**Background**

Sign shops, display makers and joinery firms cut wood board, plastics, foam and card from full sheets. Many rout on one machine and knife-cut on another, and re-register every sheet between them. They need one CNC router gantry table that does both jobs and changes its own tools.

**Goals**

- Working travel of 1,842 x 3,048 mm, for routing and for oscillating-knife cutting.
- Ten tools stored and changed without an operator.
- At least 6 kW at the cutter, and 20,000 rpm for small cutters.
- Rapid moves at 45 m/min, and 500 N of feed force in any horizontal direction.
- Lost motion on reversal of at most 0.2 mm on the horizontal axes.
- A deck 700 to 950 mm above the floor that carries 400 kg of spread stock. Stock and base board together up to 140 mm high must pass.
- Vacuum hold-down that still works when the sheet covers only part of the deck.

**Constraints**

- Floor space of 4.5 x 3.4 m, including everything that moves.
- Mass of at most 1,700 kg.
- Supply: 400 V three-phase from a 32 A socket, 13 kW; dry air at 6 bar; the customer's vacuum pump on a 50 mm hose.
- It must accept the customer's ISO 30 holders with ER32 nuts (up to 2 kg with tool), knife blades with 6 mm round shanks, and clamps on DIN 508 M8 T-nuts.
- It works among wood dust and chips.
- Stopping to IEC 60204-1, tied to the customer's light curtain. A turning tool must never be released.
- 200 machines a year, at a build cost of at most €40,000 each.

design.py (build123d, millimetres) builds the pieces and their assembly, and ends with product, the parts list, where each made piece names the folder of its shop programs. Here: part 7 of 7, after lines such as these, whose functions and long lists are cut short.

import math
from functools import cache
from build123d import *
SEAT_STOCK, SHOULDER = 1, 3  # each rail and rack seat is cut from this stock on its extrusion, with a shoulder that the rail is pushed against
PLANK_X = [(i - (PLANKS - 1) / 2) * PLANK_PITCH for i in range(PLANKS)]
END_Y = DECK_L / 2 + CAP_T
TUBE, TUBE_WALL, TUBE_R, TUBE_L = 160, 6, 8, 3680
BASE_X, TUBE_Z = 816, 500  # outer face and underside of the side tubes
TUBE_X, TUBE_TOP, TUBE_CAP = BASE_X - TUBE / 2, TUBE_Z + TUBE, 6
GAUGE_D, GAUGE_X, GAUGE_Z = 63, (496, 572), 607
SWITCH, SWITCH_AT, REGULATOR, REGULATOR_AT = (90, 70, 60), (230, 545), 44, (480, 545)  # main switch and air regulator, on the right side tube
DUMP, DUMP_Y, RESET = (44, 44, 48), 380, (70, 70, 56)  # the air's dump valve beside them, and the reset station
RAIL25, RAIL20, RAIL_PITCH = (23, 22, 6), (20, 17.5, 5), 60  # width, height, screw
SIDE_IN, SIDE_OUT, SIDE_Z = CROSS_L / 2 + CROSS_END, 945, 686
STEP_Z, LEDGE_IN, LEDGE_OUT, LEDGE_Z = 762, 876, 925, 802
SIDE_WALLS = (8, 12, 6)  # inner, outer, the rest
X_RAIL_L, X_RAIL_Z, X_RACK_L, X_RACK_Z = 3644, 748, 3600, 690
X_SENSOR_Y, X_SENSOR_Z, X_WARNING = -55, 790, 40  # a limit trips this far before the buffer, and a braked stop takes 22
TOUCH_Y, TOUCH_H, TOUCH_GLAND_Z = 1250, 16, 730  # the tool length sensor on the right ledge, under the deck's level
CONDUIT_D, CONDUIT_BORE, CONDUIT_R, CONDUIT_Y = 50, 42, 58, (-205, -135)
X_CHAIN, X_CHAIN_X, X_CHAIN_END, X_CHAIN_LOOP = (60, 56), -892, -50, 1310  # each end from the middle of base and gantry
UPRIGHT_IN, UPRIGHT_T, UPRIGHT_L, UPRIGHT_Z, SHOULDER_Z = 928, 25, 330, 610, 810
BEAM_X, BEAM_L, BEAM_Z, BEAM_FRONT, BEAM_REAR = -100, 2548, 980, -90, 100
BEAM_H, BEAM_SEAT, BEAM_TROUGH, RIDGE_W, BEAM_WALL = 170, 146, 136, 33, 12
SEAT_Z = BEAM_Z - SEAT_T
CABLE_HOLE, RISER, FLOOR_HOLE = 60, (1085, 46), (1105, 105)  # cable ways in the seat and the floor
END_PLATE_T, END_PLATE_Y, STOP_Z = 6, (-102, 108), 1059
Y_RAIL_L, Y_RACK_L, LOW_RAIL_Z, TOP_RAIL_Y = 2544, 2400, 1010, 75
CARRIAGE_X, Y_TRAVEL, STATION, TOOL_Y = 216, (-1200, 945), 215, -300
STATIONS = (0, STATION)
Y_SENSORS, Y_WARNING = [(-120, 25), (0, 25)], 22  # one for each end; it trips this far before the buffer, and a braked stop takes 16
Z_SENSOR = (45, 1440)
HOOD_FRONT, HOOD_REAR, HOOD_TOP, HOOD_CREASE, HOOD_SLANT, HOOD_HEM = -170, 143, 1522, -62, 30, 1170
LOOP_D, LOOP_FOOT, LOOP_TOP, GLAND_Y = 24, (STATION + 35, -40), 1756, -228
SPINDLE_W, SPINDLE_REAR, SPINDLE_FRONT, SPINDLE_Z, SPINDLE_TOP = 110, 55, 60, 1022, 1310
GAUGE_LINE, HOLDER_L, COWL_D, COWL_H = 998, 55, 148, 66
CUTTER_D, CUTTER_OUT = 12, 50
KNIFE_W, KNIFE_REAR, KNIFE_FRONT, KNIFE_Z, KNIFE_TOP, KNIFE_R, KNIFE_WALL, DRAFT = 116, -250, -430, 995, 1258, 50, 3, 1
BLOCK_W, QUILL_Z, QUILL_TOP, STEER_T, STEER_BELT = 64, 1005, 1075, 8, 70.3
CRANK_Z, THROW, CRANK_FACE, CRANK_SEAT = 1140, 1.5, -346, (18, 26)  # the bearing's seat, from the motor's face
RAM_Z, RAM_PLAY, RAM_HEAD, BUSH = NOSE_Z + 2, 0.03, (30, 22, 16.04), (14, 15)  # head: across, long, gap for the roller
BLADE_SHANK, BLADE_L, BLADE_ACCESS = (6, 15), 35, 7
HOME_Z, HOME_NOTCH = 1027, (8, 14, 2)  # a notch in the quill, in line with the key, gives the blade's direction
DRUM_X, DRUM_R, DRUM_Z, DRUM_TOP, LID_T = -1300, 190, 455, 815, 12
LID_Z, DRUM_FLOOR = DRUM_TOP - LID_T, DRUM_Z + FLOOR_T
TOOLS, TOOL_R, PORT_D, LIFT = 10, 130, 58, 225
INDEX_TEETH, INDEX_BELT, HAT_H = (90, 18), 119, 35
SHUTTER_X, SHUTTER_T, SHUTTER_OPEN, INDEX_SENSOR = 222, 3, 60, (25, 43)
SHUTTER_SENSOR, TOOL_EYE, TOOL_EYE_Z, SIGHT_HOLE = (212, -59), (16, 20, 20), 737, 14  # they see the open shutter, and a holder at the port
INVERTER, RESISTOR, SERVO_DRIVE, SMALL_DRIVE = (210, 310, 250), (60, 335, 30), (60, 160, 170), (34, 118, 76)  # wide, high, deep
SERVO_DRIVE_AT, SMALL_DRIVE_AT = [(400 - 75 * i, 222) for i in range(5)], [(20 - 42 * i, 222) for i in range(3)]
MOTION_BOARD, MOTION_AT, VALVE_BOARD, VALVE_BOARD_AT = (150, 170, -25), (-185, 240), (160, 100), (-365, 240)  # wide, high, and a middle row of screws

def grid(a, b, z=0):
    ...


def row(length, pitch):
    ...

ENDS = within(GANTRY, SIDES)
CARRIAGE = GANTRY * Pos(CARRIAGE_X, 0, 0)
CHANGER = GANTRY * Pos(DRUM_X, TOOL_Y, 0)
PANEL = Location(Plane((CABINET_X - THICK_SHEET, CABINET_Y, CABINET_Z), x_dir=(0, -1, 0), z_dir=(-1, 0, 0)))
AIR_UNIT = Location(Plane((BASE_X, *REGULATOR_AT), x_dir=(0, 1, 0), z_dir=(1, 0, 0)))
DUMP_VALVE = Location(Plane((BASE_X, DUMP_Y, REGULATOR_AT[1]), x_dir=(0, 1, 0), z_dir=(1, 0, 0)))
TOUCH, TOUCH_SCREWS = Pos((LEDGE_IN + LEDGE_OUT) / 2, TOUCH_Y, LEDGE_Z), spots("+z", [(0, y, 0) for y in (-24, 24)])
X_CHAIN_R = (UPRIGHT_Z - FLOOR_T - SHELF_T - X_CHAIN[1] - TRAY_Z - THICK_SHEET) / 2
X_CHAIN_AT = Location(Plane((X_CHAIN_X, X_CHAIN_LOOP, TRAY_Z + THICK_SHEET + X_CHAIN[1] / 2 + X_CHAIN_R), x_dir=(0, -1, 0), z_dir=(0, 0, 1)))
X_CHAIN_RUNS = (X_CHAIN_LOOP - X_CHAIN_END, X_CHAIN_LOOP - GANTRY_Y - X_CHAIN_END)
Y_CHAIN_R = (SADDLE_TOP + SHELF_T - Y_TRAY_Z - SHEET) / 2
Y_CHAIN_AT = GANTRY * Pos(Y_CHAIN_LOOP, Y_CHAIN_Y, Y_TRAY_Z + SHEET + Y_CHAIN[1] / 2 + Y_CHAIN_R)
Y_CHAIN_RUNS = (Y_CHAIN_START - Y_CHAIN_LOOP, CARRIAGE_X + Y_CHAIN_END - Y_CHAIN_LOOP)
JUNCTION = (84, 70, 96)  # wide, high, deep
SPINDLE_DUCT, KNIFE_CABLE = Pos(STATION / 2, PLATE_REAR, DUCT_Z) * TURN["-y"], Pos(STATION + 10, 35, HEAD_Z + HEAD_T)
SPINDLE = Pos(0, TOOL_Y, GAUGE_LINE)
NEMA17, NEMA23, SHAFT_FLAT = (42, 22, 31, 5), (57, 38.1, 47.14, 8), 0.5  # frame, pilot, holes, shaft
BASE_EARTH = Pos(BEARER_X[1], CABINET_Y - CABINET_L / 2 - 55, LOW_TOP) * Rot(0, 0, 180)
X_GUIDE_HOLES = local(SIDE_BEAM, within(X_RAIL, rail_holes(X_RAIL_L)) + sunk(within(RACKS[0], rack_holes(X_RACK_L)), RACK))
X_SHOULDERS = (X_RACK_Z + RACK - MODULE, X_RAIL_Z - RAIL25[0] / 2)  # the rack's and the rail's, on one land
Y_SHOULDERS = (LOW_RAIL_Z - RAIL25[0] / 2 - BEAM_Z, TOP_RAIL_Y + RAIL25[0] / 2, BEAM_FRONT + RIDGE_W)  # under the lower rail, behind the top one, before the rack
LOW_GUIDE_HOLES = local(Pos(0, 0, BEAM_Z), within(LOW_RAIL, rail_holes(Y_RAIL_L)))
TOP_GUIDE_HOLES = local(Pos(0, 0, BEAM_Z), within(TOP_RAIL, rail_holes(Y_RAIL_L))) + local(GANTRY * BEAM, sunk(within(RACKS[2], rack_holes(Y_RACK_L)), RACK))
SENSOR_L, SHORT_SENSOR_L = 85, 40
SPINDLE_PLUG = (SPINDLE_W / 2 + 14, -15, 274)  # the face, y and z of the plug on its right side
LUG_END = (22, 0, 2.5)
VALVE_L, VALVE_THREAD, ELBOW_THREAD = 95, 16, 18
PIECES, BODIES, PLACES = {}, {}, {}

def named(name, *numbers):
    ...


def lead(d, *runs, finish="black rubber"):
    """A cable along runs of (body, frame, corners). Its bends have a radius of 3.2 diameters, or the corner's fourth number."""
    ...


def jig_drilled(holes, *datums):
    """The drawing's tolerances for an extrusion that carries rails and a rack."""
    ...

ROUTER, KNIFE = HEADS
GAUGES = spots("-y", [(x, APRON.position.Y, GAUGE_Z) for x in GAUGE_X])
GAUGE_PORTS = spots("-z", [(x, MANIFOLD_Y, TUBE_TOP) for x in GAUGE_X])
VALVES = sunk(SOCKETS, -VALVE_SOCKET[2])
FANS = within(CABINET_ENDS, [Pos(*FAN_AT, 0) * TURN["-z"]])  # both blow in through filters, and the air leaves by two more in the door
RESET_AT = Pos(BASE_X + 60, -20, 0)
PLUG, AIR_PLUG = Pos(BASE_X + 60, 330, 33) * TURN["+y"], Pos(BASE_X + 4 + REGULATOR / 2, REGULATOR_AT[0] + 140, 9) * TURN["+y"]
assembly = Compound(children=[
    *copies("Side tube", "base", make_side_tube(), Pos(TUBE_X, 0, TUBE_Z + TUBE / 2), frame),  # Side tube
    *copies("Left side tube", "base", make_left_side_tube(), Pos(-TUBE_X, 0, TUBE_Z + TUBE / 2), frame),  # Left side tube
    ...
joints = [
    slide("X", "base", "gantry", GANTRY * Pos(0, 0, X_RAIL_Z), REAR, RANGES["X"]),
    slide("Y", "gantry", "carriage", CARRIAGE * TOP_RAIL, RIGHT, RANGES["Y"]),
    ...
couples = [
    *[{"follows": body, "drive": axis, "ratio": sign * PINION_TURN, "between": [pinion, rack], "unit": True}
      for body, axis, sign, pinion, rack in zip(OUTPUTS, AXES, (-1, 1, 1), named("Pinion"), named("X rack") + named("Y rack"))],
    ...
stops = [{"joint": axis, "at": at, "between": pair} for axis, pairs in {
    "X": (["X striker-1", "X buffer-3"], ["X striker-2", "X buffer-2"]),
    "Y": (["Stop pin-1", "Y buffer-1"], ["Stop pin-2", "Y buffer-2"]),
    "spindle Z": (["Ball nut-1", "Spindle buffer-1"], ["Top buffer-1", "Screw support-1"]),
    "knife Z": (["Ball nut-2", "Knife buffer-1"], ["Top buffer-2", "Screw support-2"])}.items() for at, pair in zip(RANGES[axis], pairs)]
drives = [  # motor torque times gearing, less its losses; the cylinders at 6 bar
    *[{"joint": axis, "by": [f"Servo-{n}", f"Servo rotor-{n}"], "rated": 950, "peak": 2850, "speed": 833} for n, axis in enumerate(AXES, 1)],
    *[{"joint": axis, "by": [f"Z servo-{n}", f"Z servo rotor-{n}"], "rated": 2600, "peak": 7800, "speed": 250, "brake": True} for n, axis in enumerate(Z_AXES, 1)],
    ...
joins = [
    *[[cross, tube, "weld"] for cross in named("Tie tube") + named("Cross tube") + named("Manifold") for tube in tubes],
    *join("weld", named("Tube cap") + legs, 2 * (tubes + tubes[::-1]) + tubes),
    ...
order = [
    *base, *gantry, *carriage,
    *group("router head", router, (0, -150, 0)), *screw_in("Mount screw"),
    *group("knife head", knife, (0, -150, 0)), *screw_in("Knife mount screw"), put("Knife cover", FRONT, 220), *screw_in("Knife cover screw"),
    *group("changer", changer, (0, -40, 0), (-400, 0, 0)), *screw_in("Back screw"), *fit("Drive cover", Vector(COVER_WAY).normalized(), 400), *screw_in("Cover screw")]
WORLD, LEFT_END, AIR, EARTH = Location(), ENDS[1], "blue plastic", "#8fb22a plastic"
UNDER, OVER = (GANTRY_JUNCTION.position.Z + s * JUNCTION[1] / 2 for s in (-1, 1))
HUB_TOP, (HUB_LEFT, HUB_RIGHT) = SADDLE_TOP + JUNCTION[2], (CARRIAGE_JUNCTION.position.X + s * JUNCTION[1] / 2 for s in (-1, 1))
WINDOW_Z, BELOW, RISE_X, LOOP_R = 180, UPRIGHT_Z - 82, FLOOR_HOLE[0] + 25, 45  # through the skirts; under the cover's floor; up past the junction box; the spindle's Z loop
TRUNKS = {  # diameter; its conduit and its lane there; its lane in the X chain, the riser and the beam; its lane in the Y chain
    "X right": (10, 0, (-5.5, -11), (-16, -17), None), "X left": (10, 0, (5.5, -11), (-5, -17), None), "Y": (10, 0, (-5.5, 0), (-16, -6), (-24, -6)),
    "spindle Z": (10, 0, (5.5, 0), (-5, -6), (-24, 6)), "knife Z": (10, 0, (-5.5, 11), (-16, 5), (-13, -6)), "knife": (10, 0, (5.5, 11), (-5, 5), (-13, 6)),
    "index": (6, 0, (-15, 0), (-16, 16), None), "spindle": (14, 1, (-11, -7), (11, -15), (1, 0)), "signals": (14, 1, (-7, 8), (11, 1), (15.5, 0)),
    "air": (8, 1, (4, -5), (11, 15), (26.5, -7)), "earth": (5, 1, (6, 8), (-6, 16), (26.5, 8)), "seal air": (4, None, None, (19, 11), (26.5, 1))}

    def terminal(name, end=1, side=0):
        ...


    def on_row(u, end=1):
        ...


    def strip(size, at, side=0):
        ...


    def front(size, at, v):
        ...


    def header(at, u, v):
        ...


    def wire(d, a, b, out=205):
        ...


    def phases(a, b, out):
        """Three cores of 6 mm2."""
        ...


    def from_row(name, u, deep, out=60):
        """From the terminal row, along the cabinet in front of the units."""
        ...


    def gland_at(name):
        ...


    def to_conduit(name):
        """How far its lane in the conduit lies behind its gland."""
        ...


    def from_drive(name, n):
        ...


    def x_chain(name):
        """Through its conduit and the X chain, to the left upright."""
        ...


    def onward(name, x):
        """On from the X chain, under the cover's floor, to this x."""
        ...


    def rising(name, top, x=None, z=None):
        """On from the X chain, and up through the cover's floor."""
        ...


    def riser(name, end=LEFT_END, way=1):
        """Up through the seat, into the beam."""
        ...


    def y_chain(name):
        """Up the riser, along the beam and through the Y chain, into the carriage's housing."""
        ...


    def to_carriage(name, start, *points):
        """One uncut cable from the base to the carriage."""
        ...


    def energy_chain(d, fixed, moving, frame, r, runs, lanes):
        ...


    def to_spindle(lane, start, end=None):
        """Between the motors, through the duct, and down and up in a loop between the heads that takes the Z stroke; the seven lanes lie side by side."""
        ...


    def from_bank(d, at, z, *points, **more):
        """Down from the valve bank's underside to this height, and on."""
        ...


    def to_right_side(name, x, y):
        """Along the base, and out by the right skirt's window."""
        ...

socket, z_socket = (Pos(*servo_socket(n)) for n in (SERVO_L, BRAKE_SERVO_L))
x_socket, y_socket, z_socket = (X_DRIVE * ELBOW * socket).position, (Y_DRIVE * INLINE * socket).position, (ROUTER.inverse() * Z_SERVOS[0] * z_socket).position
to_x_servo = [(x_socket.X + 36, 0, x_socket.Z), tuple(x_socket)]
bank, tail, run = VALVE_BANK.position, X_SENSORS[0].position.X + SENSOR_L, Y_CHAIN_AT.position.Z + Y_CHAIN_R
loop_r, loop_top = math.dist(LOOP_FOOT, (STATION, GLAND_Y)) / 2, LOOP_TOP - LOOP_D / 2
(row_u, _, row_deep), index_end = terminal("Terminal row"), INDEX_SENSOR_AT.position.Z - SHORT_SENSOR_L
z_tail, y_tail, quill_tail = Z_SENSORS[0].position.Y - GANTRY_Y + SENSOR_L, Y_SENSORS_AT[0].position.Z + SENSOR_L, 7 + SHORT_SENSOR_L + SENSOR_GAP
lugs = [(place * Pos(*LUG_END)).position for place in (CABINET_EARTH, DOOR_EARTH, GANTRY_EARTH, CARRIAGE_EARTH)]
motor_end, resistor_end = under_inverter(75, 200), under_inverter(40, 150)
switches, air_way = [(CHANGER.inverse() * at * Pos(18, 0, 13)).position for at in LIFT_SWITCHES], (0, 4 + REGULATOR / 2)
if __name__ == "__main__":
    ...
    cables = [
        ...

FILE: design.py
        lead(5, *from_row("reset", 140, 185), to_right_side("reset", 600, 130), ("base", RESET_AT, [(0, 130 - RESET_AT.position.Y, RESET[2] / 2), (0, RESET[1] / 2, RESET[2] / 2)])),
        lead(5, *from_row("dump", 130, 175), to_right_side("dump", 520, 275), ("base", DUMP_VALVE, [(0, -120, DUMP[2] + 12), (0, -16, DUMP[2] + 12)])),

        lead(10, *from_drive("X right", 0), *x_chain("X right"), rising("X right", OVER + 25), riser("X right"), riser("X right", ENDS[0], -1), ("gantry", ENDS[0], [(x_socket.X + 36, 60, x_socket.Z + 20), *to_x_servo])),
        lead(10, *from_drive("X left", 1), *x_chain("X left"), rising("X left", UPRIGHT_Z + 60), ("gantry", LEFT_END, [(x_socket.X + 36, 60, x_socket.Z - 70), *to_x_servo])),
        to_carriage("Y", from_drive("Y", 2), (25, 71, run + 6), (25, 90, y_socket.Z), (y_socket.X, 90, y_socket.Z), tuple(y_socket)),
        to_carriage("spindle Z", from_drive("spindle Z", 3), (0, 45, z_socket.Z), (0, z_socket.Y, z_socket.Z)),
        to_carriage("knife Z", from_drive("knife Z", 4), (40, 82, run + 6), (40, 126, HUB_TOP + 18), (STATION, 126, HUB_TOP + 18), (STATION, 45, z_socket.Z), (STATION, z_socket.Y, z_socket.Z)),
        to_carriage("knife", from_row("knife", 20, 149, to_conduit("knife")), (55, 82, run - 6), (55, 126, HUB_TOP + 40), (KNIFE_CABLE.position.X, 126, HUB_TOP + 40),
                    *(tuple(KNIFE_CABLE.position + (0, 0, z)) for z in (-55, 26)), (*LOOP_FOOT, HOOD_TOP - 40), (*LOOP_FOOT, HOOD_TOP + 26)),
        to_carriage("spindle", [("base", WORLD, [tuple(motor_end), (motor_end.X, motor_end.Y, 120), (motor_end.X, motor_end.Y + 250, 120), (motor_end.X, CONDUIT_Y[1] - 11, WINDOW_Z)])], (35, 78, run), (HUB_LEFT, 78, run)),
        lead(6, *from_row("index", 0, 105, to_conduit("index")), *x_chain("index"), onward("index", -DRUM_X - bank.X + 30),
             ("gantry", CHANGER, [(bank.X - 30, 70, BELOW + 20), (bank.X - 30, 70, LID_Z - 11), (158, 70, LID_Z - 11), (158, 70, DRUM_Z + 115), (70, INDEX_BELT, DRUM_Z + 115), (NEMA23[0] / 2, INDEX_BELT, DRUM_Z + 115)])),
        *[cable for name, u, deep, x, top, end, more in (("signals", -30, 120, 1064, (1075, 85), [(HUB_LEFT, 110.5, run)], {}),
                                                       ("earth", -60, 75, 1092, (1085, 125), [(30, 128, run - 8), (50, 128, run + 35), (HUB_LEFT, 128, run + 35)], {"finish": EARTH})) for cable in (
            lead(TRUNKS[name][0], *from_row(name, u, deep, to_conduit(name)), *x_chain(name), rising(name, UNDER, x), **more),
            lead(TRUNKS[name][0], ("gantry", LEFT_END, [(*top, OVER), (*top, OVER + 30)]), *y_chain(name), ("carriage", CARRIAGE, end), **more))],
        *energy_chain(40, "base", "gantry", X_CHAIN_AT, X_CHAIN_R, X_CHAIN_RUNS, [p[:2] for p in grid(X_CHAIN[0] - 41, X_CHAIN[1] - 41)]),
        *energy_chain(30, "gantry", "carriage", Y_CHAIN_AT, Y_CHAIN_R, Y_CHAIN_RUNS, [(y, 0) for y in row(60, 15)]),

        lead(8, ("base", AIR_PLUG, [(0, 0, 0), (0, 0, -70)]), ("base", AIR_UNIT, [(x, *air_way) for x in (70, REGULATOR / 2)]), finish=AIR),
        lead(8, ("base", AIR_UNIT, [(-REGULATOR / 2, *air_way)]), ("base", DUMP_VALVE, [(DUMP[0] / 2, *air_way)]), finish=AIR),
        lead(8, ("base", DUMP_VALVE, [(x, y, air_way[1]) for x, y in ((-DUMP[0] / 2, 0), (-70, 0), (-70, -245))]),
             ("base", WORLD, [(BASE_X - 6, 250, WINDOW_Z), (300, 250, WINDOW_Z), (300, CONDUIT_Y[1] + 24, WINDOW_Z), (-550, CONDUIT_Y[1] + 24, WINDOW_Z)]), *x_chain("air"),
             onward("air", -DRUM_X - bank.X + 10), ("gantry", CHANGER, [(bank.X - 10, bank.Y + 32, z) for z in (BELOW + 20, bank.Z - 22)]), finish=AIR),
        *[lead(d, ("gantry", CHANGER, [(bank.X - 30, y, z) for z in (bank.Z - 22, BELOW)]), rising(name, OVER + 25, z=BELOW), *y_chain(name),
               *to_spindle(lane, [(x, 121.5, run - TRUNKS[name][4][1])]), finish=AIR) for name, d, y, lane, x in (("air", 6, bank.Y + 22, 1, 18), ("seal air", 4, bank.Y, 2, 8))],
        *[from_bank(4, (bank.X - 8, y), z, (TOOL_R + 45, 0, z), (TOOL_R + 15, 0, z), finish=AIR) for y, z in ((-74, DRUM_Z - 10), (-84, DRUM_Z - 20))],
        *[lead(4, ("gantry", CHANGER, [(bank.X - 30, y, bank.Z + 30), (bank.X - 30, y, z), (SHUTTER_X, -45, z), (SHUTTER_X, -21, z)]), finish=AIR) for y, z in ((-62, LID_Z - 42), (-70, LID_Z - 30))],

        lead(8, ("gantry", LEFT_END, [(1068, 122, z) for z in (UNDER, BELOW + 45)]), ("gantry", CHANGER, [(bank.X - 8, bank.Y + 44, z) for z in (BELOW + 45, bank.Z - 22)])),
        from_bank(4, (bank.X - 8, -26), index_end - 14, (TOOL_R + 30, 50, index_end - 14), (*INDEX_SENSOR, index_end - 14), (*INDEX_SENSOR, index_end)),
        from_bank(3, (bank.X - 8, -42), switches[1].Z - 45, (switches[0].X, switches[0].Y, switches[1].Z - 45), tuple(switches[0])),
        from_bank(3, (bank.X - 8, -58), switches[1].Z + 12, (switches[1].X + 30, switches[1].Y, switches[1].Z + 12), (switches[1].X, switches[1].Y, switches[1].Z + 12), tuple(switches[1])),
        lead(4, ("gantry", CHANGER, [(*SHUTTER_SENSOR, DRUM_TOP - SHORT_SENSOR_L), (*SHUTTER_SENSOR, bank.Z + 55), (bank.X - 8, -84, bank.Z + 55), (bank.X - 8, -84, bank.Z + 22)])),
        lead(3, ("gantry", CHANGER, [(bank.X - 12, -TOOL_EYE[1] / 2, TOOL_EYE_Z), (bank.X - 12, -50, TOOL_EYE_Z), (bank.X - 12, -50, bank.Z + 22)])),

        lead(8, ("gantry", LEFT_END, [(1035, 85, OVER), (1035, 85, OVER + 50)]), riser("index"), riser("index", ENDS[0], -1), ("gantry", ENDS[0], [(1035, 85, OVER + 50), (1035, 85, OVER)])),
        *[cable for end, reach in zip(ENDS, (BEAM_L / 2 + BEAM_X, BEAM_L / 2 - BEAM_X)) for cable in (
            lead(4, ("gantry", end, [(tail, X_SENSOR_Y, X_SENSOR_Z), (tail + 14, X_SENSOR_Y, X_SENSOR_Z), (tail + 14, FLOOR_HOLE[1] - JUNCTION[0] / 2, X_SENSOR_Z)])),
            lead(5, ("gantry", end, [(reach - 44, 0, STOP_Z), (RISER[0] + 18, 0, STOP_Z), (RISER[0] + 18, RISER[1] - 3, BEAM_Z + 35), (RISER[0] + 18, RISER[1] - 3, SEAT_Z - 30), (1050, 125, OVER + 30), (1050, 125, OVER)])))],
        *[lead(4, ("carriage", CARRIAGE, [(side, 112, HUB_TOP - 12), (x + Z_SENSOR[0], 112, HUB_TOP - 12), (x + Z_SENSOR[0], 112, Z_SENSOR[1]), (x + Z_SENSOR[0], z_tail, Z_SENSOR[1])]))
          for x, side in zip(STATIONS, (HUB_LEFT, HUB_RIGHT))],
        *[lead(4, ("carriage", CARRIAGE, [(HUB_LEFT, 60, z), (x, 60, z), (x, y, z), (x, y, y_tail)])) for (x, y), z in zip(Y_SENSORS, (1252, 1234))],
        *[lead(5.5, *to_spindle(lane, [(HUB_LEFT + 14, 110 + 16 * lane, HUB_TOP)]), **more) for lane, more in ((-3, {}), (-2, {}), (-1, {}), (0, {"finish": EARTH}))],
        lead(5.5, *to_spindle(3, [(HUB_RIGHT - 14, 70, HUB_TOP)], [(STATION / 2 + 27, TOOL_Y + SPINDLE_PLUG[1], GAUGE_LINE + 279), (SPINDLE_W, TOOL_Y - SPINDLE_FRONT - 8, GAUGE_LINE + 279), (20, TOOL_Y - SPINDLE_FRONT - 8, GAUGE_LINE + 279)])),
        lead(LOOP_D, ("carriage", CARRIAGE, [(*LOOP_FOOT, HOOD_TOP + 26), (*LOOP_FOOT, loop_top, loop_r)]), ("knife slide", KNIFE, [(0, GLAND_Y, loop_top, loop_r), (0, GLAND_Y, KNIFE_TOP + 30)])),
        lead(5, ("knife slide", KNIFE, [(-3, GLAND_Y, KNIFE_TOP + 30), (-3, GLAND_Y, CRANK_Z + 75), (-3, CRANK_FACE - 45, CRANK_Z + 75), (-3, CRANK_FACE - 45, CRANK_Z + NEMA23[0] / 2)])),
        lead(5, ("knife slide", KNIFE, [(3, GLAND_Y, KNIFE_TOP + 30), (3, GLAND_Y, CRANK_Z + 68), (3, TOOL_Y, CRANK_Z + 68), (45, TOOL_Y - STEER_BELT, CRANK_Z + 50), (45, TOOL_Y - STEER_BELT, QUILL_TOP - 45),
                                        (NEMA17[0] / 2, TOOL_Y - STEER_BELT, QUILL_TOP - 45)])),
        lead(3, ("knife slide", KNIFE, [(0, GLAND_Y - 4, KNIFE_TOP + 30), (0, GLAND_Y - 4, CRANK_Z + 82), (0, TOOL_Y + 30, CRANK_Z + 82), (quill_tail, TOOL_Y, CRANK_Z + 60), (quill_tail, TOOL_Y, HOME_Z + 3)])),

        *[lead(25, ("base", valve, [(0, 0, VALVE_L), (0, 0, VALVE_L + 40)]), ("base", elbow, [(0, 86, -16), (0, 46, -16)])) for valve, elbow in zip(VALVES, PLACES["Hose elbow"])],
        *[lead(5, ("base", a, [(15, 44, 32)]), ("base", b, [(-15, 44, 32)])) for a, b in zip(VALVES, VALVES[1:])],
        lead(4, *from_row("touch", 112, 155, 45), ("base", WORLD, [(x, y, TUBE_Z - 4) for x, y in ((gland_at("touch").X + 250, gland_at("touch").Y - 45), (BASE_X - TUBE - 6, gland_at("touch").Y - 45), (BASE_X - TUBE - 6, TOUCH_Y))]),
             ("base", WORLD, [(BASE_X - TUBE - 6, TOUCH_Y, TOUCH_GLAND_Z)]), ("base", TOUCH, [(0, 0, TOUCH_GLAND_Z - LEDGE_Z), (0, 0, -8)])),
        lead(9, *from_row("valves", -90, 85), ("base", WORLD, [(PLANK_X[3], -100, TUBE_Z - 60), (PLANK_X[3], 450, TUBE_Z - 60), (PLANK_X[3] + 60, 700, TUBE_TOP + 84)]), ("base", VALVES[3], [(0, 44, 100), (0, 44, 48)])),
        lead(4, *from_row("vacuum", -105, 100), ("base", WORLD, [(PLANK_X[3] + 12, -100, TUBE_Z - 60), (PLANK_X[3] + 12, 450, TUBE_Z - 60)]), ("base", PLACES["Vacuum switch"][0], [(0, 0, 120), (0, 0, 40)])),
        *[lead(6, ("base", port, [(0, 0, 16), (0, 0, TUBE / 2)]), ("base", dial, [(0, TUBE_Z + TUBE / 2 - GAUGE_Z, -250), (0, 0, -120), (0, 0, -42)]), finish=AIR) for port, dial in zip(GAUGE_PORTS, GAUGES)],

        lead(5, *from_row("base earth", 120, 145, 55), ("base", BASE_EARTH, [(90, 0, 30), (58, 0, LUG_END[2]), LUG_END]), finish=EARTH),
        *[lead(5, ("base", PANEL, [tuple(lug), (lug.X + 23, lug.Y, lug.Z), (lug.X + 23, lug.Y, out), (*on_row(u)[:2], out), on_row(u)]), finish=EARTH) for lug, u, out in zip(lugs, (-70, 55), (85, 160))],
        *[lead(5, ("gantry", end, [tuple(lugs[2]), (lugs[2].X, lugs[2].Y, OVER)]), finish=EARTH) for end in ENDS],
        lead(5, ("carriage", CARRIAGE, [tuple(lugs[3]), (HUB_RIGHT, lugs[3].Y, lugs[3].Z)]), finish=EARTH),

        *phases("Breaker", "Contactor", 122), *phases("Contactor", "Mains filter", 122), *phases("Mains filter", "Drive breaker", 112), *phases("Breaker", "Control breaker", 132),
        wire(7, terminal("Control breaker"), terminal("Supply 24 V", -1), 140), wire(9, terminal("Drive breaker", side=-1), terminal("Supply 48 V", -1), 155),
        wire(9, terminal("Drive breaker"), strip(SERVO_DRIVE, SERVO_DRIVE_AT[2], -1), 200),
        *[wire(d, front(SERVO_DRIVE, a, v), front(SERVO_DRIVE, b, v), out) for a, b in zip(SERVO_DRIVE_AT, SERVO_DRIVE_AT[1:]) for d, v, out in ((9, 55, 190), (4, 0, 175))],  # supply; quick stop and torque off
        wire(4, terminal("Safety relay"), front(SERVO_DRIVE, SERVO_DRIVE_AT[-1], 0), 188), wire(4, terminal("Safety relay", side=-1), front(SMALL_DRIVE, SMALL_DRIVE_AT[0], 0), 128),
        *[wire(4, front(SMALL_DRIVE, a, 0), front(SMALL_DRIVE, b, 0), 82) for a, b in zip(SMALL_DRIVE_AT, SMALL_DRIVE_AT[1:])],
        wire(4, terminal("Safety relay", side=1), terminal("Contactor", -1, -1), 146), wire(8, terminal("Safety relay", -1), on_row(90), 175),
        wire(4, terminal("Standstill monitor", -1), on_row(-110), 190), wire(9, terminal("Supply 24 V", side=1), on_row(70), 160),
        *[wire(5, strip(SMALL_DRIVE, at, 1), terminal("Supply 48 V", side=side), 134) for at, side in zip(SMALL_DRIVE_AT, (1, 0, -1))],
        *[wire(5, strip(SMALL_DRIVE, at, -1), on_row(130 - 10 * i), 146 - 6 * i) for i, at in enumerate(SMALL_DRIVE_AT)],
        *[wire(4, header(MOTION_AT, u, 75), front(size, at, 25), 200 + 5 * i)
          for i, (u, (size, at)) in enumerate(zip((-52, -40, -28, -16, 16, 28, 40, 52), [(SMALL_DRIVE, at) for at in SMALL_DRIVE_AT[::-1]] + [(SERVO_DRIVE, at) for at in SERVO_DRIVE_AT[::-1]]))],
        *[wire(d, header(MOTION_AT, u, v), on_row(to), 80) for d, u, v, to in ((7, -35, -75, 20), (7, 35, -75, 100), (4, 15, -35, 80), (4, 35, -35, 150))],  # inputs, supply, the inverter's bus
        *[wire(d, header(VALVE_BOARD_AT, u, v), on_row(to), 70) for d, u, v, to in ((7, -38, 40, -120), (7, 38, 40, -50), (5, -55, -40, -140))],
        wire(4, header(MOTION_AT, 55, -35), header(VALVE_BOARD_AT, 55, -40), 50),
        *[wire(3, tuple((PANEL.inverse() * fan * Pos(side * 60, 0, 12)).position), on_row(-95 - 5 * side), 243) for fan, side in zip(FANS, (-1, 1))],
    ]

    # ---- Tolerances; the datums are a rail's seat, its shoulder, and the extrusion's end
    seat, shoulder = SIDE_OUT - SIDE_IN, X_SHOULDERS[1] - SIDE_Z
    side_beam = jig_drilled(X_GUIDE_HOLES, (seat, RAIL_PITCH / 2, X_RAIL_Z - SIDE_Z), (seat + SHOULDER - 1, 0, shoulder), (SIDE_WALLS[0] / 2, -END_Y, shoulder))
    beam = jig_drilled(LOW_GUIDE_HOLES + TOP_GUIDE_HOLES, (0, TOP_RAIL_Y, BEAM_SEAT), (0, Y_SHOULDERS[1], BEAM_SEAT + SHOULDER / 2), (-BEAM_L / 2, 0, BEAM_WALL / 2))

    product = {
        "name": "AXYZ Infinite flatbed router",
        "yearly": 200,
        "pieces": PIECES,
        "bodies": BODIES,
        "joins": joins,
        "joints": joints,
        "stops": stops,
        "couples": couples,
        "followers": [{"joint": "ram", "between": ["Ram-1", "Crank roller-1"], "pushed": True}],
        "drives": drives,
        "tools": [{"on": "Cutter-1", "at": list((ROUTER * SPINDLE * Pos(0, 0, -HOLDER_L - CUTTER_OUT)).position), "payload_kg": 2},
                  {"on": "Blade-1", "at": list((KNIFE * Pos(0, TOOL_Y, RAM_Z + BLADE_SHANK[1] - BLADE_L)).position), "payload_kg": 0.1}],
        "cables": cables,
        "order": order,
        "tolerances": {"Side beam": side_beam, "Left side beam": side_beam, "Beam": beam},
        "carries": [{"on": named("Plank"), "newtons": 4000}],
        "show": [
            {"move": {"X": -900, "Y": -700, "spindle Z": -66, "spindle": 720}, "seconds": 1.2},
            {"move": {"X": -1900, "Y": 300, "spindle": 2160}, "seconds": 1.2, "steady": True},
            {"move": {"spindle Z": 60, "knife Z": -80, "quill": 90, "crank": 720}, "seconds": 0.6},
            {"move": {"X": -1000, "Y": -400, "quill": 180, "crank": 3600}, "seconds": 1.2, "steady": True},
            {"move": {"knife Z": 100, "spindle Z": 100, "quill": 360}, "seconds": 0.5},
            {"move": {"X": -300, "Y": DRUM_X + TOOL_R - CARRIAGE_X, "shutter": SHUTTER_OPEN, "carousel": 360}, "seconds": 1},
            {"move": {"lift": LIFT, "spindle Z": -118}, "seconds": 0.6},
        ],
        "spec": {"grams": 1450000, "volts": 400, "watts": 13000},
    }
